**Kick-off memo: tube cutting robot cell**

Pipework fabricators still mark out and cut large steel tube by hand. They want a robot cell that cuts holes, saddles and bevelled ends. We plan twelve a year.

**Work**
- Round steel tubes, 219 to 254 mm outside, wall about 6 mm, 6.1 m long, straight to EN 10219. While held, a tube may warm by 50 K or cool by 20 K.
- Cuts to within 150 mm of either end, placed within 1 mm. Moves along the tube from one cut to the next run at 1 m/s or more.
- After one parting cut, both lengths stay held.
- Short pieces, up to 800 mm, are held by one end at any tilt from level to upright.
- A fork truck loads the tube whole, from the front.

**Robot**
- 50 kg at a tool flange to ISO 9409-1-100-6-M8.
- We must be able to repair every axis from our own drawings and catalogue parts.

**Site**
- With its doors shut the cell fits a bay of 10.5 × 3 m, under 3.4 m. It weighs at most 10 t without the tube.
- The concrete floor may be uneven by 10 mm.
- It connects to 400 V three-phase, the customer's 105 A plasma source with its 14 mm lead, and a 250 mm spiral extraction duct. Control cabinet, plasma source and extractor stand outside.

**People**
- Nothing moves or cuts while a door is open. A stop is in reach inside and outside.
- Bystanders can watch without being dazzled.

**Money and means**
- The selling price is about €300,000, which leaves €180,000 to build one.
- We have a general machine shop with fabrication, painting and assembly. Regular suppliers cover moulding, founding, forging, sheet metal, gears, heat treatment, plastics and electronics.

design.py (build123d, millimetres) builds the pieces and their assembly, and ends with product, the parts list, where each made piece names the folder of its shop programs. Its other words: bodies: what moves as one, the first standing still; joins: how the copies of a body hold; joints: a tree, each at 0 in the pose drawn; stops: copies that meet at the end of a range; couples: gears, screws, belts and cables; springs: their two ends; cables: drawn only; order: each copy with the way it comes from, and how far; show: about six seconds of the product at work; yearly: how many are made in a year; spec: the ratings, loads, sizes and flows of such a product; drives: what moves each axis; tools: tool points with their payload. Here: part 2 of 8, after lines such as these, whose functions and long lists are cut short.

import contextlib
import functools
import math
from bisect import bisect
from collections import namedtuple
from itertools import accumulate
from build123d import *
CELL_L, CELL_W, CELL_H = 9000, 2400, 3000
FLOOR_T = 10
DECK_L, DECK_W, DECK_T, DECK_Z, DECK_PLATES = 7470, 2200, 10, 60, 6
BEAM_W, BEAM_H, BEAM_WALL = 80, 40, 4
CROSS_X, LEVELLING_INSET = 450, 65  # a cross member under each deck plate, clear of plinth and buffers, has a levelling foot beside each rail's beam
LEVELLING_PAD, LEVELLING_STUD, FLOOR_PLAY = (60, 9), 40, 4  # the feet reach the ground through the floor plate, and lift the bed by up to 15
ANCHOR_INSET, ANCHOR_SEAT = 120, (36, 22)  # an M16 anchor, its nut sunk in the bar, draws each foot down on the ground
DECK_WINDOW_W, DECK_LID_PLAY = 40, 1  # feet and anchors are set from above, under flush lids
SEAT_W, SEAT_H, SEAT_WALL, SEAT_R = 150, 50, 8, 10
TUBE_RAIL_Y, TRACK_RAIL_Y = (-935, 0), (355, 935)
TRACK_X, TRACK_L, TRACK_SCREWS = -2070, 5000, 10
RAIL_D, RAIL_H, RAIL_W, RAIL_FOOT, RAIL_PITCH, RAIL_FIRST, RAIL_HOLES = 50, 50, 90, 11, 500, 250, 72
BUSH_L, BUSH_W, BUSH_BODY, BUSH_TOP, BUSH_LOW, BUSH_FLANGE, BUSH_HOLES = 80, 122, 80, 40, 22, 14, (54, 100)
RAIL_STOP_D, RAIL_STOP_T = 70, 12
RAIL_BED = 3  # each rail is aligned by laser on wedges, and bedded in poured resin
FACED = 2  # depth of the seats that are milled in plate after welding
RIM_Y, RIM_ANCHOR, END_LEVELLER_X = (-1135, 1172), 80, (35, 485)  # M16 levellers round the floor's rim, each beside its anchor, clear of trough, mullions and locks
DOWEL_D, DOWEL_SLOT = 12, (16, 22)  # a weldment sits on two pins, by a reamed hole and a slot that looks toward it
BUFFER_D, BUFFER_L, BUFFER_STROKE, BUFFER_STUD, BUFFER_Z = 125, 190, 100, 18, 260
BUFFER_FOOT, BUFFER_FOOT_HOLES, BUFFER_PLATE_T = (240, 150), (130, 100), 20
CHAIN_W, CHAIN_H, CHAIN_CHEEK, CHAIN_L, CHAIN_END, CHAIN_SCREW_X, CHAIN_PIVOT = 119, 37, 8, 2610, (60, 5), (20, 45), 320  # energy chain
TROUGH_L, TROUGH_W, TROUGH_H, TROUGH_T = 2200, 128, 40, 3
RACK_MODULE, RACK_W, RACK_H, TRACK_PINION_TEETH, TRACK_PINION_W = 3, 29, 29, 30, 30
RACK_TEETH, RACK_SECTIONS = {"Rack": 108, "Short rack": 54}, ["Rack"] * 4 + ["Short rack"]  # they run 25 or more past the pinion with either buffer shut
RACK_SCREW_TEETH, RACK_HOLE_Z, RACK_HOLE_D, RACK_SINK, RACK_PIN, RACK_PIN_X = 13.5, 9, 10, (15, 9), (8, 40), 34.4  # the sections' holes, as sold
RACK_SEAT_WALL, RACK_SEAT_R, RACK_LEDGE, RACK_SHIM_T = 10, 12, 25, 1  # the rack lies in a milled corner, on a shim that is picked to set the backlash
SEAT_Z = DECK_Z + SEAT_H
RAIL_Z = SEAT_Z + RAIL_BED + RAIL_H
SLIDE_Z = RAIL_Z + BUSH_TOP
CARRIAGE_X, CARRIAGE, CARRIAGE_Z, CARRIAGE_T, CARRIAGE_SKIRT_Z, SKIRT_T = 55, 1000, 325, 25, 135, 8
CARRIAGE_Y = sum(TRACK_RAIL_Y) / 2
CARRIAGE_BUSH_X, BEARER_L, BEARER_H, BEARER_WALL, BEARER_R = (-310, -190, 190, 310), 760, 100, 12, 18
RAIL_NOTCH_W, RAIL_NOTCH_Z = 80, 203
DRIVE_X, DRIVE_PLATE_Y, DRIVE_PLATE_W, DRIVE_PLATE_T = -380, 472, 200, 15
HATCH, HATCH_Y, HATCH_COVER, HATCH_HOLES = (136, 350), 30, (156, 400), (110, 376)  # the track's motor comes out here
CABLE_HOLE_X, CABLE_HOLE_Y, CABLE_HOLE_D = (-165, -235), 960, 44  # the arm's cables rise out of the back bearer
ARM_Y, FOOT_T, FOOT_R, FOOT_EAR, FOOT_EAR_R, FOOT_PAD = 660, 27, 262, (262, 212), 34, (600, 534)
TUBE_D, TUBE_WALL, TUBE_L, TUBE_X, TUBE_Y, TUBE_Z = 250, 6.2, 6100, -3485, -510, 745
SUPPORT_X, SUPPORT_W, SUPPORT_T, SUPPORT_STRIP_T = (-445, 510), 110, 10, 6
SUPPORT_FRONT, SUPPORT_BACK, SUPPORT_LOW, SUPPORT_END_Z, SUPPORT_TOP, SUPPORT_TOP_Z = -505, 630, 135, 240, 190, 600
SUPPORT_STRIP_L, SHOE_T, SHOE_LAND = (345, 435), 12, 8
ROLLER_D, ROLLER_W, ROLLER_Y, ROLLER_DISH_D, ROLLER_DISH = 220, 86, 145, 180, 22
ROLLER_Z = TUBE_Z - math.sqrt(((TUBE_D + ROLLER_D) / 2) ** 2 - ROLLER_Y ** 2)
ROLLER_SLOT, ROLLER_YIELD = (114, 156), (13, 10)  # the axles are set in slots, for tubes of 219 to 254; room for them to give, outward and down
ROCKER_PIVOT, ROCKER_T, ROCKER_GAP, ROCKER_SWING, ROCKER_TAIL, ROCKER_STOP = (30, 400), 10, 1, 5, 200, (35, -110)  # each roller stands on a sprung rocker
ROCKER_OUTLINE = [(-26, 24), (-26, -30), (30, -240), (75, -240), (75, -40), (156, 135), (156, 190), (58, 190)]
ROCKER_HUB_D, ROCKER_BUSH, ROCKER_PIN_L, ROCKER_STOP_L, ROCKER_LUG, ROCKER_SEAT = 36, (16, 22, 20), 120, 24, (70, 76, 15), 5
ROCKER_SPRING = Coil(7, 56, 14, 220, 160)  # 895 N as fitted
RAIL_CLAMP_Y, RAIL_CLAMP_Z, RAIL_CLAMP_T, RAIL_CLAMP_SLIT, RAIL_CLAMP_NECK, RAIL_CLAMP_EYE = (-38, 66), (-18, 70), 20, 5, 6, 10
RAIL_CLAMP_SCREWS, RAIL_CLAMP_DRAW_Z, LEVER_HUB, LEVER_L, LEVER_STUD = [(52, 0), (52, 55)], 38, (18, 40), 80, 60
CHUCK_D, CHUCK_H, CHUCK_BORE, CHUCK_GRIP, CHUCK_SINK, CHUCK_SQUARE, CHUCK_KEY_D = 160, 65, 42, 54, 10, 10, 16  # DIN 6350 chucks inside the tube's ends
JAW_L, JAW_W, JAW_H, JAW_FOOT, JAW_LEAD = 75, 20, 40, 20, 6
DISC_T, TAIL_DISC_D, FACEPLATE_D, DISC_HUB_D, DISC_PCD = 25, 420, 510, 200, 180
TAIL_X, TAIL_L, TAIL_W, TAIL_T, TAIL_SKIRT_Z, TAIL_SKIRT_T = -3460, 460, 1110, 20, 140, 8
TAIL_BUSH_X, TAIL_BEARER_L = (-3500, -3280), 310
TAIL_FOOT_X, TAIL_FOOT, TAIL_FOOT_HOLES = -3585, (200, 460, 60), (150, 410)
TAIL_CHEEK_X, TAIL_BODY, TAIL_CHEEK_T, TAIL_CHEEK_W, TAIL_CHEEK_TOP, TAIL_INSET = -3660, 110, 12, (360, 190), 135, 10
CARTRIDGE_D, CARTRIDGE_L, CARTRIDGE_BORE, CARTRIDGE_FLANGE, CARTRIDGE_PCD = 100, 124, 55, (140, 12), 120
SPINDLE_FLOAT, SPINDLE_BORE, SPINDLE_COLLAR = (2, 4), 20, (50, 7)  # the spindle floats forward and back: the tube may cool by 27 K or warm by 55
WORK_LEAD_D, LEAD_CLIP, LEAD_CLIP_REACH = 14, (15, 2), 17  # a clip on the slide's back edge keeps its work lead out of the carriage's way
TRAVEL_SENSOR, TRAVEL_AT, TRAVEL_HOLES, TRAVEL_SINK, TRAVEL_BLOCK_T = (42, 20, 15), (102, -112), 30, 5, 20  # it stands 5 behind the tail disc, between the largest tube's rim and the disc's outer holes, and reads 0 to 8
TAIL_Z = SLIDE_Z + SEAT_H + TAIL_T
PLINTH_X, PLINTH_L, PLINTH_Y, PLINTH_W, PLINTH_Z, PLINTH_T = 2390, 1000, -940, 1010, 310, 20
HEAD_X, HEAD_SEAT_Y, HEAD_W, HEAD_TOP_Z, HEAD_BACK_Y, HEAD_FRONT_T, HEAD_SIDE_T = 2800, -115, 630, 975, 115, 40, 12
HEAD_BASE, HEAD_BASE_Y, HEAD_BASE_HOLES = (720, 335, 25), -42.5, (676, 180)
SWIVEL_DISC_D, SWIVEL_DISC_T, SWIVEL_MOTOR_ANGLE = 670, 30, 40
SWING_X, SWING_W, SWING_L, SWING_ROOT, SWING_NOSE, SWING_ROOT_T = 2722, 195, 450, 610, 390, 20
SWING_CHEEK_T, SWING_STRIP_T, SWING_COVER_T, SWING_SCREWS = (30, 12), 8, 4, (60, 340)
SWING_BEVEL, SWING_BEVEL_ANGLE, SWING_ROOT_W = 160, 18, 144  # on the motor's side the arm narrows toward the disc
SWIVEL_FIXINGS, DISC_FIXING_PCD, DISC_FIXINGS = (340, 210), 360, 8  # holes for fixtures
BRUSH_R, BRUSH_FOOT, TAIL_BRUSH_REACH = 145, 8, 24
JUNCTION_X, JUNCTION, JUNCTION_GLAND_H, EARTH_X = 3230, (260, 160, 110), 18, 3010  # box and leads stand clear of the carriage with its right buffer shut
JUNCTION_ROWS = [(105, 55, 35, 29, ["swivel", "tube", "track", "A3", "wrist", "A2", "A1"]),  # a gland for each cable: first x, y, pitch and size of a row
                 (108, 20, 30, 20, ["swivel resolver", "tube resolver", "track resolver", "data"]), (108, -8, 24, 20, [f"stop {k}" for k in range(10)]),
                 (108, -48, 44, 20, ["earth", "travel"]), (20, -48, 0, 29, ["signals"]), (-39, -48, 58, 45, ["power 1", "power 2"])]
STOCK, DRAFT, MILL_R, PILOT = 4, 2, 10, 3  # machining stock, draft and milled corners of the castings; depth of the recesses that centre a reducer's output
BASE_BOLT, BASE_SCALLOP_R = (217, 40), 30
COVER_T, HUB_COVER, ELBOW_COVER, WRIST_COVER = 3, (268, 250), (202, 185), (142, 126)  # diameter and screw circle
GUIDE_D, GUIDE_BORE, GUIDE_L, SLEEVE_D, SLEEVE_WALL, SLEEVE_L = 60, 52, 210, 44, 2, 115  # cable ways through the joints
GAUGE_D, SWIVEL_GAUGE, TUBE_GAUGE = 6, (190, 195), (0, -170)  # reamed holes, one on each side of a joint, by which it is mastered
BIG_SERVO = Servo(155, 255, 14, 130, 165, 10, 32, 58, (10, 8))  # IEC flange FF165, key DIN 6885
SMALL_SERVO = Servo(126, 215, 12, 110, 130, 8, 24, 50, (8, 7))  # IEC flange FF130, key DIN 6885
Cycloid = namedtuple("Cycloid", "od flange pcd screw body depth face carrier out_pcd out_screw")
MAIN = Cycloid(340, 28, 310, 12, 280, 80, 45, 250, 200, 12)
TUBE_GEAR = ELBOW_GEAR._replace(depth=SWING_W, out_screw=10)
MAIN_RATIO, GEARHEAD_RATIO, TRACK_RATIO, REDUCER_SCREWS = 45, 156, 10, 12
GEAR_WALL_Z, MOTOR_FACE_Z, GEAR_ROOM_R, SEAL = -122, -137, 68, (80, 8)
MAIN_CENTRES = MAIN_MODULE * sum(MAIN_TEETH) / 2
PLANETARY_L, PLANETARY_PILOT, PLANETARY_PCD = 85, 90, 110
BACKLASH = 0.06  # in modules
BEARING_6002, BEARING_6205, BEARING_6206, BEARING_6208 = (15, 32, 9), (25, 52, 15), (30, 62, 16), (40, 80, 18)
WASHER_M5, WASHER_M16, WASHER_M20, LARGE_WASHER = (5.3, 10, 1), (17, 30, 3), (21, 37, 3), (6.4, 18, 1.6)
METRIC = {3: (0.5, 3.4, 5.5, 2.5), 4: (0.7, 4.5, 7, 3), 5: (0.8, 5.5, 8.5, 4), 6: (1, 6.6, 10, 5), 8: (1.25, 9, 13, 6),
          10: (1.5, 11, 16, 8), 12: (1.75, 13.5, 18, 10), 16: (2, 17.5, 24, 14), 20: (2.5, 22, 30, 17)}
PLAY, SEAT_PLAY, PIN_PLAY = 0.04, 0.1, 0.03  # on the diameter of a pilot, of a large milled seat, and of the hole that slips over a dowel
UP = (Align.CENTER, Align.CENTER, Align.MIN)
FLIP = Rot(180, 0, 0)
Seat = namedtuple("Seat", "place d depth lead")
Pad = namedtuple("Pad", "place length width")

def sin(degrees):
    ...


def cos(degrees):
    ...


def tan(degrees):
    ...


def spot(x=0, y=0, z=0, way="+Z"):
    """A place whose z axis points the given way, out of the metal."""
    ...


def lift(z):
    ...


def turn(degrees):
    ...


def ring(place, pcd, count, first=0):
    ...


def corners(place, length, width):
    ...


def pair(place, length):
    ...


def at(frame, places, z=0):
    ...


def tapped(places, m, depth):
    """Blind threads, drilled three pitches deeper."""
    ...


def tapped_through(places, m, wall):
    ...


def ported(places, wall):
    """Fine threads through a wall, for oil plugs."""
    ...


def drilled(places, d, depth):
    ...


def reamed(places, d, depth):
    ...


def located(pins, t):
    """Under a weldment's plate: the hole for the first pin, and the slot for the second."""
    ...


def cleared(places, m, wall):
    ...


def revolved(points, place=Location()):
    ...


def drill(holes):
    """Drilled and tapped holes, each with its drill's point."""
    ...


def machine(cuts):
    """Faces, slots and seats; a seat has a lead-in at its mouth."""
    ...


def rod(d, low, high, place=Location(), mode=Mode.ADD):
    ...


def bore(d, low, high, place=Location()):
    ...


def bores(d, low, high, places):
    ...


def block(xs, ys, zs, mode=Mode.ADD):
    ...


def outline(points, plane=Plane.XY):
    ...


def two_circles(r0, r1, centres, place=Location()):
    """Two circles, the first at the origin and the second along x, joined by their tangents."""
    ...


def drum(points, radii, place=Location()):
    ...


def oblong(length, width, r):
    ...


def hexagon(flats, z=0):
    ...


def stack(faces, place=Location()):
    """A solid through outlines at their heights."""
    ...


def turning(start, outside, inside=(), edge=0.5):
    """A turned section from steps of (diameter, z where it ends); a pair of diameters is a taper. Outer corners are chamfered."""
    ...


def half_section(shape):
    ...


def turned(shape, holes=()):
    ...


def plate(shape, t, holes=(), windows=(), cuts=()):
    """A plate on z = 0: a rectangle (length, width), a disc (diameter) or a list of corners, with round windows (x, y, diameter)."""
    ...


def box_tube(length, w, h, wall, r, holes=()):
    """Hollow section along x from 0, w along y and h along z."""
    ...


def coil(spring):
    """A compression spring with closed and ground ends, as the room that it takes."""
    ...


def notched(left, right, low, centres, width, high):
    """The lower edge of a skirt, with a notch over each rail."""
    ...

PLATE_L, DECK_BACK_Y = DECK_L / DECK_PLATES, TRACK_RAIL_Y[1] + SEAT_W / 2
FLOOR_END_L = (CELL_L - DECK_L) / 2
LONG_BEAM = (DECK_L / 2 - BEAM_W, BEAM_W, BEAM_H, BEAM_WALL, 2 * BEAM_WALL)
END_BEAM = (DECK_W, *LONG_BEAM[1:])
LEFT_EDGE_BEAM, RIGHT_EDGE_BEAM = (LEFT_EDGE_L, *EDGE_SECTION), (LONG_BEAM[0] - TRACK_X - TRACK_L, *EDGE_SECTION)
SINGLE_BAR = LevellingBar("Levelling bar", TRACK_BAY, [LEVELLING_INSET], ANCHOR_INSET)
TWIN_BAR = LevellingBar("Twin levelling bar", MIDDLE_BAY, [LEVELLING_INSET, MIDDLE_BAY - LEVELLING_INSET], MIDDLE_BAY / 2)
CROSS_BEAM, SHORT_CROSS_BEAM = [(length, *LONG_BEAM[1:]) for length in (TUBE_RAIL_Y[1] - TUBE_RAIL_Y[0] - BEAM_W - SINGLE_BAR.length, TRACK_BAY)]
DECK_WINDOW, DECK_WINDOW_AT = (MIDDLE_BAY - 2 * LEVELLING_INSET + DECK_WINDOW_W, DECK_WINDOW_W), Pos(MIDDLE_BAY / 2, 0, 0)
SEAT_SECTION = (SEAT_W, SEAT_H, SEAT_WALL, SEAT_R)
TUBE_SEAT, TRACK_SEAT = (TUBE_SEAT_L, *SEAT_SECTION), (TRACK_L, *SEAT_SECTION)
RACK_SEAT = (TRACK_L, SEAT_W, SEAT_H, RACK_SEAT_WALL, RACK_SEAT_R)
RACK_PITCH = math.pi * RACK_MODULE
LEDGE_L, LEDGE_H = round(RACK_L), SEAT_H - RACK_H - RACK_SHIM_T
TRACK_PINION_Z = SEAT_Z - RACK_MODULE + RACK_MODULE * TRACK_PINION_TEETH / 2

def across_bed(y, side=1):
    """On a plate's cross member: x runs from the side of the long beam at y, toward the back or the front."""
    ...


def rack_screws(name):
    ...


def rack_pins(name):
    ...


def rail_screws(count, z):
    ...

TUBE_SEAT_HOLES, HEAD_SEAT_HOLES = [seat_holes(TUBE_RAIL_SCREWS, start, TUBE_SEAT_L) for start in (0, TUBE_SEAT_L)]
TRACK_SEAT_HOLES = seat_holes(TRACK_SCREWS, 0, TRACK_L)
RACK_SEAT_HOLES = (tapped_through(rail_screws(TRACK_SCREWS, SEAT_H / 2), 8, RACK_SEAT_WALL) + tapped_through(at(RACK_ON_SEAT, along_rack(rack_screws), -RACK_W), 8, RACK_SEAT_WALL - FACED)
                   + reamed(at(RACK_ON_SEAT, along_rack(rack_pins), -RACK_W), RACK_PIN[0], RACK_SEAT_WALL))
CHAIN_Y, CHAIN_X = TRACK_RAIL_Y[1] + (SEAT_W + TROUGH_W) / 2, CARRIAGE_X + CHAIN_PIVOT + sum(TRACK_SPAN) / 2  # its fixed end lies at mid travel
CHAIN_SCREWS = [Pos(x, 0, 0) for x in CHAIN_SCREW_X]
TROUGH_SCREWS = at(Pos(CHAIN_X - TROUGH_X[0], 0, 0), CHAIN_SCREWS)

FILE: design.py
DECK_HOLES = cleared([Pos(0, y, DECK_T) for y in TUBE_RAIL_Y], 8, DECK_T)  # the plate is held by these while its edge is broken; the seats cover them
CHAIN_HOLES = tapped_through(at(Pos(CHAIN_X - PLATE_L / 2, CHAIN_Y, FLOOR_T), CHAIN_SCREWS), 6, FLOOR_T)
LEVELLING_BARS = [(SINGLE_BAR, across_bed(TUBE_RAIL_Y[0])), (TWIN_BAR, across_bed(TUBE_RAIL_Y[1])), (SINGLE_BAR, across_bed(TRACK_RAIL_Y[1], -1))]
FLOOR_HOLES = tapped_through([Pos(CROSS_X, y, FLOOR_T) for y in RIM_Y], 16, FLOOR_T)
END_LEVELLERS = [(END_LEVELLER_X[0], y) for y in (*TUBE_RAIL_Y, TRACK_RAIL_Y[1])] + [(END_LEVELLER_X[1], side * RIM_Y[1]) for side in (-1, 1)]
FLOOR_END_HOLES = tapped_through([Pos(*where, FLOOR_T) for where in END_LEVELLERS], 16, FLOOR_T)
BUFFER_SCREWS = corners(lift(BUFFER_PLATE_T), *BUFFER_FOOT_HOLES)
BUFFER_SEAT_HOLES, BUFFER_FOOT_DRILLING = tapped_through(BUFFER_SCREWS, 16, BUFFER_PLATE_T), cleared(BUFFER_SCREWS, 16, BUFFER_PLATE_T)
BUFFER_PLATE_HOLES = tapped_through([lift(BUFFER_PLATE_T)], 12, BUFFER_PLATE_T)
BUFFER_RISE = BUFFER_Z - DECK_Z - 2 * BUFFER_PLATE_T


def make_floor_plate():
    with BuildPart() as floor:
        with BuildSketch():
            Rectangle(PLATE_L, CELL_W)
            with Locations(*[(CROSS_X + RIM_ANCHOR, y) for y in RIM_Y]):
                Circle(METRIC[16][1] / 2, mode=Mode.SUBTRACT)
            with Locations(*[place * Pos(x, 0, 0) for bar, place in LEVELLING_BARS for x in bar.feet]):
                Circle((LEVELLING_PAD[0] + FLOOR_PLAY) / 2, mode=Mode.SUBTRACT)
            with Locations(*[place * Pos(bar.anchor, 0, 0) for bar, place in LEVELLING_BARS]):
                Circle((METRIC[16][1] + FLOOR_PLAY) / 2, mode=Mode.SUBTRACT)
        extrude(amount=FLOOR_T)
        drill(FLOOR_HOLES + CHAIN_HOLES)
    return floor.part


def make_floor_end_plate():
    """It meets the deck's end at x = 0, where three levellers stand in line with the rails."""
    sides = [(0, -CELL_W / 2), (FLOOR_END_L, -CELL_W / 2), (FLOOR_END_L, CELL_W / 2), (0, CELL_W / 2)]
    return plate(sides, FLOOR_T, FLOOR_END_HOLES, [(x, y - math.copysign(RIM_ANCHOR, y), METRIC[16][1]) for x, y in END_LEVELLERS])


def make_deck_plate():
    with BuildPart() as deck:
        with BuildSketch():
            with Locations((0, DECK_BACK_Y)):
                Rectangle(PLATE_L, DECK_W / 2 + DECK_BACK_Y, align=(Align.CENTER, Align.MAX))
            with Locations(*[place * DECK_WINDOW_AT for _, place in LEVELLING_BARS]):
                SlotOverall(*DECK_WINDOW, mode=Mode.SUBTRACT)
        extrude(amount=DECK_T)
        drill(DECK_HOLES)
    return deck.part


def make_deck_lid():
    """It lies on the levelling bar, and is lifted with a magnet."""
    with BuildPart() as lid:
        with BuildSketch():
            SlotOverall(*[size - DECK_LID_PLAY for size in DECK_WINDOW])
        extrude(amount=DECK_T)
    return lid.part


def levelling_holes(bar):
    return tapped_through([Pos(x, 0, BEAM_H / 2) for x in bar.feet], 16, BEAM_H) + cleared([Pos(bar.anchor, 0, BEAM_H / 2)], 16, BEAM_H)


def levelling_cuts(bar):
    return [Seat(Pos(bar.anchor, 0, BEAM_H / 2), *ANCHOR_SEAT, 0)]


def levelling_blank(bar):
    with BuildPart() as blank:
        block((0, bar.length), (-BEAM_W / 2, BEAM_W / 2), (-BEAM_H / 2, BEAM_H / 2))
    return blank.part


def levelling_bar(bar):
    with BuildPart() as piece:
        add(levelling_blank(bar))
        machine(levelling_cuts(bar))
        drill(levelling_holes(bar))
    return piece.part


def make_levelling_bar():
    return levelling_bar(SINGLE_BAR)


def make_twin_levelling_bar():
    return levelling_bar(TWIN_BAR)


def make_levelling_foot():
    top = LEVELLING_PAD[1] + LEVELLING_STUD
    with BuildPart() as foot:
        rod(LEVELLING_PAD[0], 0, LEVELLING_PAD[1])
        rod(16, LEVELLING_PAD[1], top)
        chamfer(foot.edges().sort_by(Axis.Z)[-1], METRIC[16][0] / 2)
        extrude(hexagon(8, top), amount=-10, mode=Mode.SUBTRACT)
    return foot.part


def make_cross_beam():
    return box_tube(*CROSS_BEAM)


def make_short_cross_beam():
    return box_tube(*SHORT_CROSS_BEAM)


def make_left_edge_beam():
    return box_tube(*LEFT_EDGE_BEAM)


def make_right_edge_beam():
    return box_tube(*RIGHT_EDGE_BEAM)


def make_long_beam():
    return box_tube(*LONG_BEAM)


def make_end_beam():
    return box_tube(*END_BEAM)


def make_tube_rail_seat():
    return box_tube(*TUBE_SEAT, TUBE_SEAT_HOLES)


def make_head_rail_seat():
    return box_tube(*TUBE_SEAT, HEAD_SEAT_HOLES)


def make_track_seat():
    return box_tube(*TRACK_SEAT, TRACK_SEAT_HOLES)


def make_rack_seat():
    """Its side is milled in the welded bed, in one set-up with the ledge."""
    with BuildPart() as piece:
        add(box_tube(*RACK_SEAT))
        block((0, TRACK_L), (SEAT_W / 2 - FACED, SEAT_W), (LEDGE_H - SEAT_H / 2, SEAT_H), Mode.SUBTRACT)
        drill(RACK_SEAT_HOLES)
    return piece.part


def make_rack_ledge():
    with BuildPart() as ledge:
        block((0, LEDGE_L), (0, RACK_LEDGE), (0, LEDGE_H))
    return ledge.part


def make_rack_shim():
    with BuildPart() as shim:
        block((0, LEDGE_L), (0, RACK_LEDGE), (0, RACK_SHIM_T))
    return shim.part


def make_rack(name):
    """Tooth tips on z = 0. It begins and ends in the middle of a gap: a toothed gauge sets each joint, and the pin holes are then reamed with the seat."""
    tip = RACK_PITCH / 4 - RACK_MODULE * (tan(20) + BACKLASH / 2)
    depth, length = 2.25 * RACK_MODULE, RACK_TEETH[name] * RACK_PITCH
    tooth = [(-tip - depth * tan(20), -depth), (-tip, 0), (tip, 0), (tip + depth * tan(20), -depth)]
    teeth = [((k + 0.5) * RACK_PITCH + x, z) for k in range(RACK_TEETH[name]) for x, z in tooth]
    with BuildPart() as rack:
        extrude(outline([(0, -RACK_H), (0, -depth), *teeth, (length, -depth), (length, -RACK_H)], Plane.XZ), amount=RACK_W, dir=(0, 1, 0))
        bores(RACK_HOLE_D, -RACK_W, 0, rack_screws(name))
        bores(RACK_SINK[0], -RACK_SINK[1], 0, rack_screws(name))
        bores(RACK_PIN[0], -RACK_W, 0, rack_pins(name))
    return rack.part


def rail_ends(length):
    return [spot(0, 0, RAIL_H, "-X"), spot(length, 0, RAIL_H, "+X")]


def make_rail(length, screws):
    """Hardened shaft on its aluminium support, with a thread in each end."""
    with BuildPart() as rail:
        with BuildSketch(Plane.YZ):
            half = [(RAIL_W / 2, 0), (RAIL_W / 2, RAIL_FOOT), (RAIL_D * 0.4, RAIL_FOOT), (RAIL_D * 0.18, RAIL_H - RAIL_D * 0.42)]
            add(outline(half + [(-y, z) for y, z in half[::-1]]))
            with Locations((0, RAIL_H)):
                Circle(RAIL_D / 2)
        extrude(amount=length)
        bores(METRIC[8][1], 0, RAIL_FOOT, rail_screws(screws, 0))
        bores(12, -24, 0, rail_ends(length))
    return rail.part


BUSH_SCREWS = corners(spot(0, 0, BUSH_TOP - BUSH_FLANGE, "-Z"), *BUSH_HOLES)


def make_rail_bedding(length, screws):
    with BuildPart() as bedding:
        block((0, length), (-RAIL_W / 2, RAIL_W / 2), (0, RAIL_BED))
        bores(METRIC[8][1], 0, RAIL_BED, rail_screws(screws, 0))
    return bedding.part


def make_ball_bush(length, play):
    """Open linear ball bush in a flanged housing."""
    with BuildPart() as bush:
        block((-length / 2, length / 2), (-BUSH_BODY / 2, BUSH_BODY / 2), (-BUSH_LOW, BUSH_TOP))
        block((-length / 2, length / 2), (-BUSH_W / 2, BUSH_W / 2), (BUSH_TOP - BUSH_FLANGE, BUSH_TOP))
        bore(RAIL_D + play, -length, length, spot(way="+X"))
        block((-length, length), (-0.32 * RAIL_D, 0.32 * RAIL_D), (-RAIL_D, 0), Mode.SUBTRACT)
        bores(METRIC[8][1], -BUSH_FLANGE, 0, BUSH_SCREWS)
    return bush.part


def bush_holes(xs, z, wall):
    return tapped_through([place for x in xs for place in corners(spot(x, 0, z, "-Z"), *BUSH_HOLES)], 8, wall)


def make_rail_stop():
    return plate(RAIL_STOP_D, RAIL_STOP_T, windows=[(0, 0, METRIC[12][1])])


def make_buffer():
    """It stops 950 kg from the full 1.2 m/s, 690 J, within its stroke and under 15 kN."""
    r = BUFFER_D / 2
    with BuildPart() as buffer:
        add(drum([(0, 0), (r, 0), (r, BUFFER_L), (0, BUFFER_L)], {2: 12}))
        rod(12, -BUFFER_STUD, 0)
    return buffer.part


def make_buffer_seat():
    return plate(BUFFER_FOOT, BUFFER_PLATE_T, BUFFER_SEAT_HOLES)


def make_buffer_foot():
    return plate(BUFFER_FOOT, BUFFER_PLATE_T, BUFFER_FOOT_DRILLING)


def make_buffer_plate():
    return plate(upright(BUFFER_D, -BUFFER_RISE, BUFFER_D / 2), BUFFER_PLATE_T, BUFFER_PLATE_HOLES)


def make_buffer_gusset():
    length, height, t = BUFFER_FOOT[0] - 2 * BUFFER_PLATE_T, BUFFER_RISE + 2 * BUFFER_PLATE_T, BUFFER_PLATE_T
    return plate([(0, 0), (length, 0), (length, t), (t, height), (0, height)], t)


def make_trough():
    half, t = TROUGH_W / 2, TROUGH_T
    with BuildPart() as trough:
        with BuildSketch(Plane.YZ) as side:
            add(outline([(-half, TROUGH_H), (-half, 0), (half, 0), (half, TROUGH_H), (half - t, TROUGH_H), (half - t, t), (t - half, t), (t - half, TROUGH_H)]))
            fillet([v for v in side.vertices() if v.Y < t / 2], 2 * t)
            fillet([v for v in side.vertices() if abs(v.Y - t) < 0.01], t)
        extrude(amount=TROUGH_L)
        bores(METRIC[6][1], 0, t, TROUGH_SCREWS)
    return trough.part


def make_chain_end():
    """End bracket, to which the cables are tied; the first link hangs between its cheeks at x = 0."""
    inside = CHAIN_W / 2 - CHAIN_CHEEK
    with BuildPart() as end:
        block((0, CHAIN_END[0]), (-CHAIN_W / 2, CHAIN_W / 2), (0, CHAIN_H))
        block((0, CHAIN_END[0]), (-inside, inside), (CHAIN_END[1], CHAIN_H), Mode.SUBTRACT)
        bores(METRIC[6][1], 0, CHAIN_END[1], CHAIN_SCREWS)
    return end.part


# ======== Carriage

CARRIAGE_UNDER = CARRIAGE_Z - CARRIAGE_T
CARRIAGE_INSIDE = CARRIAGE - 2 * SKIRT_T
CARRIAGE_BEARER = (BEARER_L, SEAT_W, BEARER_H, BEARER_WALL, BEARER_R)
BEARER_Z = CARRIAGE_UNDER - BEARER_H / 2
CARRIAGE_BEARER_CUTS = [Pad(spot(BEARER_L / 2, 0, SLIDE_Z - BEARER_Z, "-Z"), BEARER_L + 2 * MILL_R, SEAT_W)]
CARRIAGE_BEARER_HOLES = (bush_holes([BEARER_L / 2 + x for x in CARRIAGE_BUSH_X], SLIDE_Z - BEARER_Z, BEARER_WALL)
                         + drilled([Pos(BEARER_L / 2 + x, CABLE_HOLE_Y - TRACK_RAIL_Y[1], BEARER_H / 2) for x in CABLE_HOLE_X], CABLE_HOLE_D, BEARER_WALL + 1))
FOOT_PINS = ring(Location(), 2 * BASE_BOLT[0], 2, 135)
UNDER_FOOT = Pos(0, ARM_Y - CARRIAGE_Y, CARRIAGE_T - FACED)
HATCH_AT, HATCH_SCREWS = Pos(DRIVE_X, HATCH_Y, CARRIAGE_T), corners(Location(), *HATCH_HOLES)
CHAIN_HANGER = Pos(CHAIN_PIVOT, CHAIN_Y - CARRIAGE_Y, 0) * FLIP
CARRIAGE_TOP_CUTS = [Pad(UNDER_FOOT, *FOOT_PAD)]
CARRIAGE_TOP_HOLES = (tapped_through(corners(UNDER_FOOT, 2 * FOOT_EAR[0], 2 * FOOT_EAR[1]), 20, CARRIAGE_T) + reamed(at(UNDER_FOOT, FOOT_PINS), DOWEL_D, CARRIAGE_T)
                      + tapped(at(HATCH_AT, HATCH_SCREWS) + at(CHAIN_HANGER, CHAIN_SCREWS), 6, 14))
DRIVE_PLATE_SCREWS = ring(lift(DRIVE_PLATE_T), PLANETARY_PCD, 4, 45)
DRIVE_PLATE_HOLES = cleared(DRIVE_PLATE_SCREWS, 8, DRIVE_PLATE_T)
DRIVE_PLATE_CUTS = [Seat(lift(DRIVE_PLATE_T), PLANETARY_PILOT + PLAY, DRIVE_PLATE_T, 0)]
BASE_BOLTS = [turn(a) * Pos(BASE_BOLT[0], side * BASE_BOLT[1], 0) for a in (45, 135, 225, 315) for side in (-1, 1)]
FOOT_SCREWS = corners(lift(FOOT_T), 2 * FOOT_EAR[0], 2 * FOOT_EAR[1])
FOOT_HOLES = cleared(FOOT_SCREWS, 20, FOOT_T) + tapped_through(at(lift(FOOT_T), BASE_BOLTS), 20, FOOT_T) + reamed(at(lift(FOOT_T), FOOT_PINS), DOWEL_D + PIN_PLAY, FOOT_T + 1)


def make_carriage_top():
    with BuildPart() as top:
        with BuildSketch():
            Rectangle(CARRIAGE, CARRIAGE)
            with Locations((DRIVE_X, HATCH_Y)):
                RectangleRounded(*HATCH, MILL_R, mode=Mode.SUBTRACT)
            with Locations(*[(x, CABLE_HOLE_Y - CARRIAGE_Y) for x in CABLE_HOLE_X]):
                Circle(CABLE_HOLE_D / 2, mode=Mode.SUBTRACT)
        extrude(amount=CARRIAGE_T)
        machine(CARRIAGE_TOP_CUTS)
        drill(CARRIAGE_TOP_HOLES)
    return top.part


def make_hatch_cover():
    return plate(HATCH_COVER, COVER_T, cleared(at(lift(COVER_T), HATCH_SCREWS), 6, COVER_T))


def make_carriage_side():
    return plate((CARRIAGE, CARRIAGE_UNDER - CARRIAGE_SKIRT_Z), SKIRT_T)


def end_skirt(back):
    front = -CARRIAGE_INSIDE / 2
    lower = notched(front, back, CARRIAGE_SKIRT_Z, [y - CARRIAGE_Y for y in TRACK_RAIL_Y], RAIL_NOTCH_W, RAIL_NOTCH_Z)
    return plate(lower + [(back, CARRIAGE_UNDER), (front, CARRIAGE_UNDER)], SKIRT_T)


def make_carriage_end():
    return end_skirt(CARRIAGE_INSIDE / 2)


def make_carriage_short_end():
    """The energy chain passes behind it."""
    return end_skirt(CHAIN_Y - TROUGH_W / 2 - SKIRT_T - CARRIAGE_Y)


def make_carriage_bearer():
    """Its underside is milled in the welded carriage, so that all eight bushes lie in one plane."""
    with BuildPart() as bearer:
        add(box_tube(*CARRIAGE_BEARER))
        machine(CARRIAGE_BEARER_CUTS)
        drill(CARRIAGE_BEARER_HOLES)
    return bearer.part


def make_drive_plate():
    """Hangs under the carriage; the gearbox's axis is the origin."""
    top, low = CARRIAGE_UNDER - TRACK_PINION_Z, -SMALL_SERVO.square / 2
    return plate([(low, low), (-low, low), (DRIVE_PLATE_W / 2, top), (-DRIVE_PLATE_W / 2, top)], DRIVE_PLATE_T, DRIVE_PLATE_HOLES, cuts=DRIVE_PLATE_CUTS)


def make_foot_plate():
    with BuildPart() as foot:
        with BuildSketch():
            Circle(FOOT_R)
            for x in (-1, 1):
                for y in (-1, 1):
                    add(two_circles(4 * FOOT_EAR_R, FOOT_EAR_R, math.hypot(*FOOT_EAR), turn(math.degrees(math.atan2(y * FOOT_EAR[1], x * FOOT_EAR[0])))))
        extrude(amount=FOOT_T)
        drill(FOOT_HOLES)
    return foot.part


# ======== Supports: drawn across the bed, x from the tube's axis toward the back and y up from the floor
# One spring holds both rockers on their stops, so that a support carries 1.5 kN, more than a parted half, at its set height. A bowed tube pushes them aside:
# they give 16, and the 12 that EN 10219 allows raises the load to 2 kN, on two bushes of 3.8 kN.

SUPPORT_RAILS = [y - TUBE_Y for y in TUBE_RAIL_Y]
SUPPORT_INSIDE = SUPPORT_W - 2 * SUPPORT_T
SUPPORT_OUTLINE = notched(SUPPORT_FRONT, SUPPORT_BACK, SUPPORT_LOW, SUPPORT_RAILS, RAIL_D + 14, RAIL_Z + RAIL_D / 2 + 6) + [
    (SUPPORT_BACK, SUPPORT_END_Z), (SUPPORT_TOP, SUPPORT_TOP_Z), (-SUPPORT_TOP, SUPPORT_TOP_Z), (SUPPORT_FRONT, SUPPORT_END_Z)]
ROCKER_Z = SUPPORT_T + ROCKER_GAP
AXLE_PLACES = pair(Pos(0, ROLLER_Z, ROCKER_Z + ROCKER_T), 2 * ROLLER_Y)
PIVOTS = pair(Pos(0, ROCKER_PIVOT[1], 0), 2 * ROCKER_PIVOT[0])
ROCKER_STOPS = pair(Pos(0, ROCKER_PIVOT[1] + ROCKER_STOP[1], 0), 2 * (ROCKER_PIVOT[0] + ROCKER_STOP[0]))

SUPPORT_HOLES = (tapped_through([spot(SUPPORT_RAILS[0] + y, RAIL_Z + z, 0, "-Z") for y, z in RAIL_CLAMP_SCREWS], 8, SUPPORT_T)
                 + reamed([place * FLIP for place in PIVOTS], ROCKER_BUSH[0] + PIN_PLAY, SUPPORT_T + 1) + reamed([place * FLIP for place in ROCKER_STOPS], DOWEL_D, SUPPORT_T + 1))
SUPPORT_COVER_HOLES = reamed(at(lift(SUPPORT_T), PIVOTS), ROCKER_BUSH[0], SUPPORT_T + 1)
ROCKER_HUB_L = SUPPORT_INSIDE - 2 * ROCKER_GAP
ROCKER_HUB_HOLES = reamed([lift(ROCKER_HUB_L)], ROCKER_BUSH[1], ROCKER_HUB_L + 1)
ROCKER_LUG_CUTS = [Seat(lift(ROCKER_LUG[2]), ROCKER_SPRING.outer + 1, ROCKER_SEAT, 1)]
RAIL_CLAMP_MOUNT = [Pos(y, z, RAIL_CLAMP_T) for y, z in RAIL_CLAMP_SCREWS]
RAIL_CLAMP_DRAW = spot(RAIL_CLAMP_Y[0], RAIL_CLAMP_DRAW_Z, RAIL_CLAMP_T / 2, "-X")
RAIL_CLAMP_EYE_Z = RAIL_CLAMP_Z[1] - RAIL_CLAMP_NECK - RAIL_CLAMP_EYE / 2
RAIL_CLAMP_CUTS = [Seat(lift(RAIL_CLAMP_T), RAIL_D + SEAT_PLAY, RAIL_CLAMP_T, 0)]
RAIL_CLAMP_HOLES = (cleared(RAIL_CLAMP_MOUNT, 8, RAIL_CLAMP_T) + cleared([RAIL_CLAMP_DRAW], 10, -RAIL_CLAMP_Y[0] - RAIL_CLAMP_SLIT / 2)
                    + tapped([RAIL_CLAMP_DRAW], 10, LEVER_STUD + 4) + drilled([Pos(0, RAIL_CLAMP_EYE_Z, RAIL_CLAMP_T)], RAIL_CLAMP_EYE, RAIL_CLAMP_T + 1))
SHOE_HOLES = bush_holes([0], 0, SHOE_T)
ROLLER_HUB = ROLLER_W - 2 * ROLLER_DISH
ROLLER_BORE = BEARING_6205[1] - 0.015  # M7
ROLLER_SEATS = (ROLLER_DISH, ROLLER_W - ROLLER_DISH - BEARING_6205[2])
ROLLER = turning(0, [(ROLLER_D, ROLLER_W)], [(ROLLER_DISH_D, ROLLER_DISH), (ROLLER_BORE, ROLLER_SEATS[0] + BEARING_6205[2]), (46, ROLLER_SEATS[1]),
                                             (ROLLER_BORE, ROLLER_W - ROLLER_DISH), (ROLLER_DISH_D, ROLLER_W)], 1)
ROLLER_GAP = SUPPORT_W - ROCKER_Z - ROCKER_T - ROLLER_W
AXLE_GROOVE = (23.9, ROLLER_GAP + ROLLER_DISH + ROLLER_HUB, 1.3)  # DIN 471, 25 x 1.2
AXLE = turning(0, [(44, ROLLER_DISH - 4), (32, ROLLER_GAP + ROLLER_DISH), (BEARING_6205[0], AXLE_GROOVE[1] + 5)])
AXLE_HOLES = tapped([spot(way="-Z")], 16, 25)


def slotted_cheek(d, holes):
    """With room for what is so large and moves with the axles."""
    near, far = ROLLER_SLOT[0], ROLLER_SLOT[1] + ROLLER_YIELD[0]
    with BuildPart() as cheek:
        with BuildSketch():
            add(outline(SUPPORT_OUTLINE))
            with Locations(*pair(Pos(0, ROLLER_Z - ROLLER_YIELD[1] / 2), near + far)):
                SlotCenterToCenter(far - near, d + ROLLER_YIELD[1] + 4, mode=Mode.SUBTRACT)
            if d == ROLLER_D:
                with Locations((0, ROLLER_Z)):
                    Rectangle(ROLLER_D, ROLLER_D / 2, mode=Mode.SUBTRACT)
        extrude(amount=SUPPORT_T)
        drill(holes)
    return cheek.part


def make_support_plate():
    return slotted_cheek(WASHER_M16[1], SUPPORT_HOLES)


def make_support_cover_plate():
    return slotted_cheek(ROLLER_D, SUPPORT_COVER_HOLES)


def make_rocker():
    """Its pivot is the origin. The axle's M16 screw holds 10 kN in the slot by friction, where the tube pushes with 1.4; a pin in the wide hole stops it both ways."""
    home, away = Pos(*ROCKER_STOP).position, (turn(ROCKER_SWING) * Pos(*ROCKER_STOP)).position
    with BuildPart() as rocker:
        with BuildSketch():
            add(outline(ROCKER_OUTLINE))
            Circle(ROCKER_HUB_D / 2 + 0.1, mode=Mode.SUBTRACT)
            with Locations((sum(ROLLER_SLOT) / 2 - ROCKER_PIVOT[0], ROLLER_Z - ROCKER_PIVOT[1])):
                SlotCenterToCenter(ROLLER_SLOT[1] - ROLLER_SLOT[0], METRIC[16][1], mode=Mode.SUBTRACT)
            with Locations((home + away) / 2):
                Circle((DOWEL_D + (away - home).length) / 2, mode=Mode.SUBTRACT)
        extrude(amount=ROCKER_T)
    return rocker.part


def make_rocker_hub():
    return plate(ROCKER_HUB_D, ROCKER_HUB_L, ROCKER_HUB_HOLES)


def make_rocker_bush():
    d, od, length = ROCKER_BUSH
    return turned(turning(0, [(od, length)], [(d + PLAY, length)]))


def make_rocker_lug():
    return plate(ROCKER_LUG[:2], ROCKER_LUG[2], cuts=ROCKER_LUG_CUTS)


def make_rocker_spring():
    return coil(ROCKER_SPRING)


def make_rail_clamp():
    """A slit collar, screwed on by one jaw. Its lever draws the other on to the rail, which it holds with 1 kN."""
    with BuildPart() as clamp:
        block(RAIL_CLAMP_Y, RAIL_CLAMP_Z, (0, RAIL_CLAMP_T))
        machine(RAIL_CLAMP_CUTS)
        block((-RAIL_CLAMP_SLIT / 2, RAIL_CLAMP_SLIT / 2), (0, RAIL_CLAMP_EYE_Z), (0, RAIL_CLAMP_T), Mode.SUBTRACT)
        drill(RAIL_CLAMP_HOLES)
    return clamp.part


def make_clamp_lever():
    """Its handle is pulled out of its teeth to be reset, so it needs only part of a turn's room."""
    d, height = LEVER_HUB
    with BuildPart() as lever:
        revolve(half_section(turning(-LEVER_STUD, [(10, 0), (d, height)], edge=1)), Axis.Z)
        add(stack([(0, oblong(d - 4, d - 4, 3)), (LEVER_L, oblong(d - 6, d / 2, 3))], spot(0, 0, height - d / 2, "+X")))
    return lever.part


def make_support_shoe():
    """Welded along its upper edges; the bush under it has 5 to spare on each side."""
    return plate((SUPPORT_INSIDE, BUSH_W + 2 * SHOE_LAND), SHOE_T, SHOE_HOLES)


def make_support_nose():
    return plate((SUPPORT_INSIDE, SUPPORT_END_Z - SUPPORT_LOW - SUPPORT_STRIP_T), SUPPORT_STRIP_T)


def make_support_front_strip():
    return plate((SUPPORT_STRIP_L[0], SUPPORT_INSIDE), SUPPORT_STRIP_T)


def make_support_back_strip():
    return plate((SUPPORT_STRIP_L[1], SUPPORT_INSIDE), SUPPORT_STRIP_T)


def make_roller():
    """Steel, as hot cut edges roll over it."""
    return turned(ROLLER)


def make_roller_axle():
    with BuildPart() as axle:
        revolve(half_section(AXLE), Axis.Z)
        groove(*AXLE_GROOVE)
        drill(AXLE_HOLES)
    return axle.part


def groove(d, low, width):
    add(revolved([(d / 2, low), (d, low), (d, low + width), (d / 2, low + width)]), mode=Mode.SUBTRACT)


# ======== Tailstock
# The tube is laid on the rollers and slid over the headstock's chuck, up to the faceplate; the tailstock follows, and is clamped. A key through each disc's rim
# then spreads that chuck's jaws in the bore: 24 kN x 0.25 x 119 mm = 710 N m and 6 kN along the tube, where a braked stop asks 110 N m.
# Each part of a parted tube stays in its chuck, with one support under it and a brush of its own.

TAIL_Y = sum(TUBE_RAIL_Y) / 2
TAIL_UNDER = TAIL_Z - TAIL_T
TAIL_BEARER = (TAIL_BEARER_L, *SEAT_SECTION)
TAIL_BEARER_X = TAIL_BUSH_X[1] + BUSH_L / 2 - TAIL_BEARER_L
TAIL_BEARER_HOLES = bush_holes([x - TAIL_BEARER_X for x in TAIL_BUSH_X], -SEAT_H / 2, SEAT_WALL)
UNDER_TAIL_FOOT, TAIL_PINS = Pos(TAIL_FOOT_X - TAIL_X, TUBE_Y - TAIL_Y, TAIL_T), pair(turn(90), TAIL_FOOT_HOLES[1])
TAIL_CLIP, LEAD_CLIP_EYE = spot(0, TAIL_W / 2, TAIL_T / 2, "+Y"), spot(LEAD_CLIP_REACH, 0, WORK_LEAD_D / 2 + LEAD_CLIP[1], "+Y")
TAIL_TOP_HOLES = (tapped_through(corners(UNDER_TAIL_FOOT, *TAIL_FOOT_HOLES), 16, TAIL_T) + reamed(at(UNDER_TAIL_FOOT, TAIL_PINS), DOWEL_D, TAIL_T + 1)
                  + tapped([TAIL_CLIP], 6, 12))
TAIL_FOOT_SCREWS = corners(lift(TAIL_FOOT[2]), *TAIL_FOOT_HOLES)
TAIL_FOOT_DRILLING, (TAIL_FOOT_PIN, TAIL_FOOT_SLOT) = cleared(TAIL_FOOT_SCREWS, 16, TAIL_FOOT[2]), located(TAIL_PINS, TAIL_FOOT[2])
TAIL_CHEEK_LOW = TAIL_Z + TAIL_FOOT[2] - TUBE_Z
TAIL_CHEEK_OUTLINE = [(side * w / 2, z) for side, w, z in ((-1, TAIL_CHEEK_W[0], TAIL_CHEEK_LOW), (1, TAIL_CHEEK_W[0], TAIL_CHEEK_LOW), (1, TAIL_CHEEK_W[1], TAIL_CHEEK_TOP - 25),
                                                           (1, TAIL_CHEEK_W[1] - 60, TAIL_CHEEK_TOP), (-1, TAIL_CHEEK_W[1] - 60, TAIL_CHEEK_TOP), (-1, TAIL_CHEEK_W[1], TAIL_CHEEK_TOP - 25))]
BRUSH_SCREWS = pair(Pos(0, BRUSH_R, 0), 44)
TAIL_BRUSH = lift(TAIL_CHEEK_T) * turn(180)
TAIL_CHEEK_HOLES = tapped_through(ring(lift(TAIL_CHEEK_T), CARTRIDGE_PCD, 4, 45), 8, TAIL_CHEEK_T)
TAIL_BRUSH_HOLES = tapped_through(at(TAIL_BRUSH, BRUSH_SCREWS), 6, TAIL_CHEEK_T)
TRAVEL_MOUNT, TRAVEL_SCREWS = Pos(*TRAVEL_AT, TAIL_CHEEK_T) * turn(90), pair(Location(), TRAVEL_HOLES)
TRAVEL_DRILLING = tapped_through(at(TRAVEL_MOUNT, TRAVEL_SCREWS), 4, TAIL_CHEEK_T)
TAIL_CHEEK_CUTS = [Seat(lift(TAIL_CHEEK_T), CARTRIDGE_D, TAIL_CHEEK_T, 0)]
TAIL_INSIDE = TAIL_BODY - 2 * TAIL_CHEEK_T
TAIL_STRIP_RISE = TAIL_CHEEK_TOP - 25 - TAIL_CHEEK_LOW
TAIL_STRIP_LEAN = math.degrees(math.atan((TAIL_CHEEK_W[0] - TAIL_CHEEK_W[1]) / 2 / TAIL_STRIP_RISE))
TAIL_STRIP = (TAIL_INSIDE, TAIL_STRIP_RISE / cos(TAIL_STRIP_LEAN) - 1)
TAIL_CAP = (TAIL_INSIDE, TAIL_CHEEK_W[1] - 2 * TAIL_INSET)
CARTRIDGE = turning(0, [CARTRIDGE_FLANGE, (CARTRIDGE_D - SEAT_PLAY, CARTRIDGE_L)],
                    [(BEARING_6206[1] + PIN_PLAY, BEARING_6206[2] + sum(SPINDLE_FLOAT)), (CARTRIDGE_BORE, CARTRIDGE_L - BEARING_6208[2] - SPINDLE_FLOAT[1]),
                     (BEARING_6208[1] + PIN_PLAY, CARTRIDGE_L)])  # the outer rings slide in grease, each up to its shoulder
CARTRIDGE_SCREWS = ring(spot(way="-Z"), CARTRIDGE_PCD, 4, 45)
CARTRIDGE_HOLES = cleared(CARTRIDGE_SCREWS, 8, CARTRIDGE_FLANGE[1])
SPINDLE_FACE = TUBE_X - DISC_T - TAIL_CHEEK_X + CARTRIDGE_FLANGE[1]
SPINDLE_FLANGE_T = SPINDLE_FACE - CARTRIDGE_L - SPINDLE_COLLAR[1]
SPINDLE_GROOVE = (28.6, SPINDLE_FLOAT[1] - 1.6, 1.6)  # DIN 471, 30 x 1.5
SPINDLE_JOURNALS, SPINDLE_WAIST = (BEARING_6206[0] + 0.01, BEARING_6208[0] + 0.01), BEARING_6208[0] - 2  # k5, and relieved between them
SPINDLE = turning(-3, [(SPINDLE_JOURNALS[0], SPINDLE_FLOAT[1] + BEARING_6206[2]), (SPINDLE_WAIST, CARTRIDGE_L - BEARING_6208[2] - 2), (SPINDLE_JOURNALS[1], CARTRIDGE_L),
                       (SPINDLE_COLLAR[0], SPINDLE_FACE - SPINDLE_FLANGE_T), (DISC_HUB_D, SPINDLE_FACE)],
                  [(SPINDLE_BORE, SPINDLE_FACE - CHUCK_SINK), (CHUCK_D + PLAY, SPINDLE_FACE)])
JAW_TURNS, KEY_HOLE_Z = ring(Location(), 0, 3, 30), DISC_T / 2
TAIL_CLAMP_HOLES = tapped_through([Pos(TUBE_RAIL_Y[0] - TAIL_Y + y, RAIL_Z + z, TAIL_SKIRT_T) for y, z in RAIL_CLAMP_SCREWS], 8, TAIL_SKIRT_T)


def tube_screws(z):
    return ring(lift(z), TUBE_GEAR.out_pcd, 6)


def disc_screws(z):
    return ring(lift(z), DISC_PCD, 6, 15)


def key_hole(d):
    """From a disc's rim to the chuck's pinion."""
    return drilled([spot(0, d / 2, KEY_HOLE_Z, "+Y")], CHUCK_KEY_D, (d - CHUCK_D) / 2 + 2)


SPINDLE_HOLES = tapped_through(tube_screws(SPINDLE_FACE - CHUCK_SINK), 10, SPINDLE_FLANGE_T - CHUCK_SINK) + tapped(disc_screws(SPINDLE_FACE), 8, 18)
DISC_FIXING_HOLES = cleared(ring(lift(DISC_T), DISC_FIXING_PCD, DISC_FIXINGS, 180 / DISC_FIXINGS), 10, DISC_T)
DISC_HOLES = cleared(disc_screws(DISC_T), 8, DISC_T) + DISC_FIXING_HOLES
DISC_CUTS = [Seat(lift(DISC_T), CHUCK_D + SEAT_PLAY, DISC_T, 1)]


def make_tail_top():
    return plate((TAIL_L, TAIL_W), TAIL_T, TAIL_TOP_HOLES)


def make_lead_clip():
    """Rubber-lined band; its screw is the origin."""
    width, t = LEAD_CLIP
    with BuildPart() as clip:
        block((-width / 2, LEAD_CLIP_REACH), (-width / 2, width / 2), (0, t))
        rod(WORK_LEAD_D + 2 * t, -width / 2, width / 2, LEAD_CLIP_EYE)
        bore(WORK_LEAD_D, -width / 2, width / 2, LEAD_CLIP_EYE)
        bore(METRIC[6][1], 0, t)
    return clip.part


def make_travel_block():
    """Brings the travel sensor up to the tail disc."""
    return plate(TRAVEL_SENSOR[:2], TRAVEL_BLOCK_T, cleared(at(lift(TRAVEL_BLOCK_T), TRAVEL_SCREWS), 4, TRAVEL_BLOCK_T))


def make_travel_sensor():
    """Its screws are sunk, as the disc may come within 1 of it."""
    height = TRAVEL_SENSOR[2]
    with BuildPart() as sensor:
        Box(*TRAVEL_SENSOR, align=UP)
        bores(METRIC[4][1], 0, height, TRAVEL_SCREWS)
        bores(METRIC[4][2] + 1, height - TRAVEL_SINK, height, TRAVEL_SCREWS)
    return sensor.part


def make_tail_side():
    return plate((TAIL_L, TAIL_UNDER - TAIL_SKIRT_Z), TAIL_SKIRT_T)


def make_tail_end():
    half = TAIL_W / 2 - TAIL_SKIRT_T
    return plate(notched(-half, half, TAIL_SKIRT_Z, [y - TAIL_Y for y in TUBE_RAIL_Y], RAIL_NOTCH_W, RAIL_NOTCH_Z) + [(half, TAIL_UNDER), (-half, TAIL_UNDER)],
                 TAIL_SKIRT_T, TAIL_CLAMP_HOLES)


def make_tail_bearer():
    return box_tube(*TAIL_BEARER, TAIL_BEARER_HOLES)


def make_tail_foot():
    return plate(TAIL_FOOT[:2], TAIL_FOOT[2], TAIL_FOOT_DRILLING + TAIL_FOOT_PIN, cuts=TAIL_FOOT_SLOT)


def make_tail_cheek():
    return plate(TAIL_CHEEK_OUTLINE, TAIL_CHEEK_T, TAIL_CHEEK_HOLES + TAIL_BRUSH_HOLES + TRAVEL_DRILLING, cuts=TAIL_CHEEK_CUTS)


def make_tail_strip():
    return plate(TAIL_STRIP, SKIRT_T)


def make_tail_cap():
    return plate(TAIL_CAP, SKIRT_T)


def make_tail_cartridge():
    return turned(CARTRIDGE, CARTRIDGE_HOLES)


def make_bearing_cap():
    return plate(CARTRIDGE_FLANGE[0], COVER_T, cleared(ring(lift(COVER_T), CARTRIDGE_PCD, 4, 45), 8, COVER_T), [(0, 0, CARTRIDGE_BORE)])


def make_tail_spindle():
    with BuildPart() as spindle:
        revolve(half_section(SPINDLE), Axis.Z)
        groove(*SPINDLE_GROOVE)
        drill(SPINDLE_HOLES)
    return spindle.part


def make_tail_disc():
    return plate(TAIL_DISC_D, DISC_T, DISC_HOLES + key_hole(TAIL_DISC_D), cuts=DISC_CUTS)


def make_chuck():
    """Body of a self-centring scroll chuck, screwed on from the front; its pinion looks along y."""
    pinion = spot(0, CHUCK_D / 2, CHUCK_SINK + KEY_HOLE_Z, "+Y")
    with BuildPart() as chuck:
        revolve(half_section(turning(0, [(CHUCK_D, CHUCK_H)], [(CHUCK_BORE, CHUCK_H)], 1)), Axis.Z)
        with Locations(*at(lift(CHUCK_H - JAW_FOOT), JAW_TURNS)):
            Box(CHUCK_D, JAW_W, JAW_FOOT, align=(Align.MIN, Align.CENTER, Align.MIN), mode=Mode.SUBTRACT)
        bores(METRIC[10][1], 0, CHUCK_GRIP, tube_screws(0))
        bores(METRIC[10][2] + 1, CHUCK_GRIP, CHUCK_H, tube_screws(0))
        with BuildSketch(Plane(pinion)):
            Rectangle(CHUCK_SQUARE, CHUCK_SQUARE)
        extrude(amount=-CHUCK_KEY_D, mode=Mode.SUBTRACT)
    return chuck.part


def make_chuck_jaw():
    """As the scroll has set it in the tube; it grips bores of 200 to 245."""
    r = TUBE_D / 2 - TUBE_WALL
    with BuildPart() as jaw:
        block((r - JAW_L, r), (-JAW_W / 2, JAW_W / 2), (CHUCK_H, CHUCK_H + JAW_H))
        block((r - JAW_L, CHUCK_D / 2 + JAW_FOOT), (-JAW_W / 2, JAW_W / 2), (CHUCK_H - JAW_FOOT, CHUCK_H))
        add(revolved([(0, 0), (r, 0), (r, CHUCK_H + JAW_H - JAW_LEAD), (r - JAW_LEAD, CHUCK_H + JAW_H), (0, CHUCK_H + JAW_H)]), mode=Mode.INTERSECT)
    return jaw.part


def make_tube():
    with BuildPart() as tube:
        rod(TUBE_D, 0, TUBE_L)
        bore(TUBE_D - 2 * TUBE_WALL, 0, TUBE_L)
    return tube.part


# ======== Headstock: its housing is welded oil-tight, and reducer and motor are bedded in liquid gasket

def flange_screws(gear, z=0, place=Location()):
    return ring(place * lift(z), gear.pcd, REDUCER_SCREWS, 15 if isinstance(gear, Cycloid) else 0)


def output_screws(gear, z=0, place=Location()):
    return ring(place * lift(z), gear.out_pcd, REDUCER_SCREWS)


def reducer_seat(gear, t):
    """Face and bore, cut in one setting after welding."""
    return [Seat(lift(t), gear.od + 4, FACED, 0), Seat(lift(t - FACED), gear.body + SEAT_PLAY, t - FACED, 1)]


def servo_screws(servo, place):
    return ring(place, servo.pcd, 4, 45)


PLINTH_SKIRT_H = PLINTH_Z - PLINTH_T - SEAT_Z
PLINTH_MID = (PLINTH_X + PLINTH_L / 2, PLINTH_Y + PLINTH_W / 2)
HEAD_HOLES_Y = HEAD_BASE_Y - 45
UNDER_HEAD, HEAD_PINS = Pos(HEAD_X - PLINTH_MID[0], HEAD_HOLES_Y - PLINTH_MID[1], PLINTH_T), pair(Location(), HEAD_BASE_HOLES[0])
PLINTH_TOP_HOLES = tapped_through(corners(UNDER_HEAD, *HEAD_BASE_HOLES), 16, PLINTH_T) + reamed(at(UNDER_HEAD, HEAD_PINS), DOWEL_D, PLINTH_T + 1)
GLANDS = {name: (x - k * pitch, y, d) for x, y, pitch, d, names in JUNCTION_ROWS for k, name in enumerate(names)}
JUNCTION_SCREWS = pair(Location(), JUNCTION[0] + 24)
PLINTH_EARTH = Pos(PLINTH_MID[0] - EARTH_X, 0, SKIRT_T) * turn(90)
PLINTH_BACK_HOLES = tapped_through([*at(Pos(PLINTH_MID[0] - JUNCTION_X, 0, SKIRT_T), JUNCTION_SCREWS), PLINTH_EARTH], 6, SKIRT_T)
HEAD_BASE_SCREWS = corners(Pos(0, HEAD_HOLES_Y - HEAD_BASE_Y, HEAD_BASE[2]), *HEAD_BASE_HOLES)
HEAD_BASE_DRILLING = cleared(HEAD_BASE_SCREWS, 16, HEAD_BASE[2])
HEAD_BASE_PIN, HEAD_BASE_SLOT = located(at(Pos(0, HEAD_HOLES_Y - HEAD_BASE_Y, 0), HEAD_PINS), HEAD_BASE[2])
HEAD_LOW, HEAD_HIGH = PLINTH_Z + HEAD_BASE[2] - TUBE_Z, HEAD_TOP_Z - TUBE_Z
HEAD_INSIDE = HEAD_W - 2 * HEAD_SIDE_T
HEAD_WALL_T = GEAR_WALL_Z - MOTOR_FACE_Z
HEAD_SIDE = (HEAD_BACK_Y - HEAD_SEAT_Y - HEAD_FRONT_T + FACED, HEAD_HIGH - HEAD_LOW)
HEAD_ROOF = (HEAD_INSIDE, HEAD_SIDE[0])
HEAD_FRONT_CUTS = reducer_seat(MAIN, HEAD_FRONT_T)
HEAD_FRONT_HOLES = tapped(flange_screws(MAIN, HEAD_FRONT_T - FACED, turn(SWIVEL_MOTOR_ANGLE)), MAIN.screw, 24) + reamed([Pos(*SWIVEL_GAUGE, HEAD_FRONT_T)], DOWEL_D, DOWEL_D)
HEAD_FRONT_CLAMPS = ported(corners(Pos(0, -100, HEAD_FRONT_T), 480, 480), HEAD_FRONT_T)  # for the machine's table, and then plugged
HEAD_MOTOR = Pos(-MAIN_CENTRES * cos(SWIVEL_MOTOR_ANGLE), MAIN_CENTRES * sin(SWIVEL_MOTOR_ANGLE), HEAD_WALL_T)
HEAD_BACK_CUTS = [Seat(HEAD_MOTOR, BIG_SERVO.pilot + SEAT_PLAY, HEAD_WALL_T, 1), Seat(lift(HEAD_WALL_T), GUIDE_D + 2, HEAD_WALL_T, 0), Seat(lift(HEAD_WALL_T), *SEAL, 1)]
HEAD_BACK_HOLES = tapped_through(servo_screws(BIG_SERVO, HEAD_MOTOR), BIG_SERVO.screw, HEAD_WALL_T)
HEAD_BACK_CLAMPS = ported(corners(Pos(0, -110, HEAD_WALL_T), 540, 560), HEAD_WALL_T)  # likewise: filler and drain
SWING_MID = SWING_X + SWING_W / 2
SWING_INSIDE = SWING_W - sum(SWING_CHEEK_T)
SWING_INSIDE_X = SWING_X + SWING_CHEEK_T[0] + SWING_INSIDE / 2
SWIVEL_FACE_Y = HEAD_SEAT_Y - MAIN.face + PILOT - SWIVEL_DISC_T
SWING_ROOT_Y = SWIVEL_FACE_Y - SWING_ROOT_T
SWIVEL_SINK = 13
SWIVEL_DISC_SCREWS = output_screws(MAIN, SWIVEL_DISC_T, turn(SWIVEL_MOTOR_ANGLE))
UNDER_SWING = lift(SWIVEL_DISC_T)
SWING_PINS = pair(turn(90), SWING_SCREWS[1])
SWIVEL_DISC_HOLES = (cleared(SWIVEL_DISC_SCREWS, MAIN.out_screw, SWIVEL_DISC_T) + tapped_through(corners(UNDER_SWING, *SWING_SCREWS), 16, SWIVEL_DISC_T)
                     + tapped_through(corners(lift(SWIVEL_DISC_T), *SWIVEL_FIXINGS), 10, SWIVEL_DISC_T)
                     + reamed([*at(UNDER_SWING, SWING_PINS), Pos(*SWIVEL_GAUGE, SWIVEL_DISC_T)], DOWEL_D, SWIVEL_DISC_T + 1))
SWIVEL_DISC_CLAMPS = drilled(corners(UNDER_SWING, SWING_SCREWS[0], SWING_SCREWS[1] + 90), 9, SWIVEL_DISC_T + 1)
SWIVEL_DISC_FRONT = [Seat(place, 20, SWIVEL_SINK, 0) for place in SWIVEL_DISC_SCREWS]
SWIVEL_DISC_BACK = [Seat(spot(way="-Z"), GUIDE_D, SWIVEL_DISC_T, 0), Seat(spot(way="-Z"), MAIN.carrier + SEAT_PLAY, PILOT, 0.5)]
SWING_AXIS = Pos(HEAD_X - SWING_X - SWING_ROOT_W / 2, 0, 0)
SWING_ROOT_SCREWS = corners(SWING_AXIS * lift(SWING_ROOT_T), *SWING_SCREWS)
SWING_ROOT_HOLES = cleared(SWING_ROOT_SCREWS, 16, SWING_ROOT_T)
SWING_ROOT_PIN, SWING_ROOT_SLOT = located(at(SWING_AXIS, SWING_PINS), SWING_ROOT_T)
SWING_BACK = SWING_ROOT_Y - TUBE_Y
SWING_CHEEK = [(-SWING_BACK, -SWING_ROOT / 2), (SWING_L - SWING_BACK, -SWING_NOSE / 2), (SWING_L - SWING_BACK, SWING_NOSE / 2), (-SWING_BACK, SWING_ROOT / 2)]
SWING_SLOPE = math.degrees(math.atan((SWING_ROOT - SWING_NOSE) / 2 / SWING_L))
SWING_STRIP = (SWING_INSIDE, SWING_L / cos(SWING_SLOPE) - 4)
SWING_KNEE = SWING_ROOT / 2 - SWING_BEVEL * tan(SWING_SLOPE)
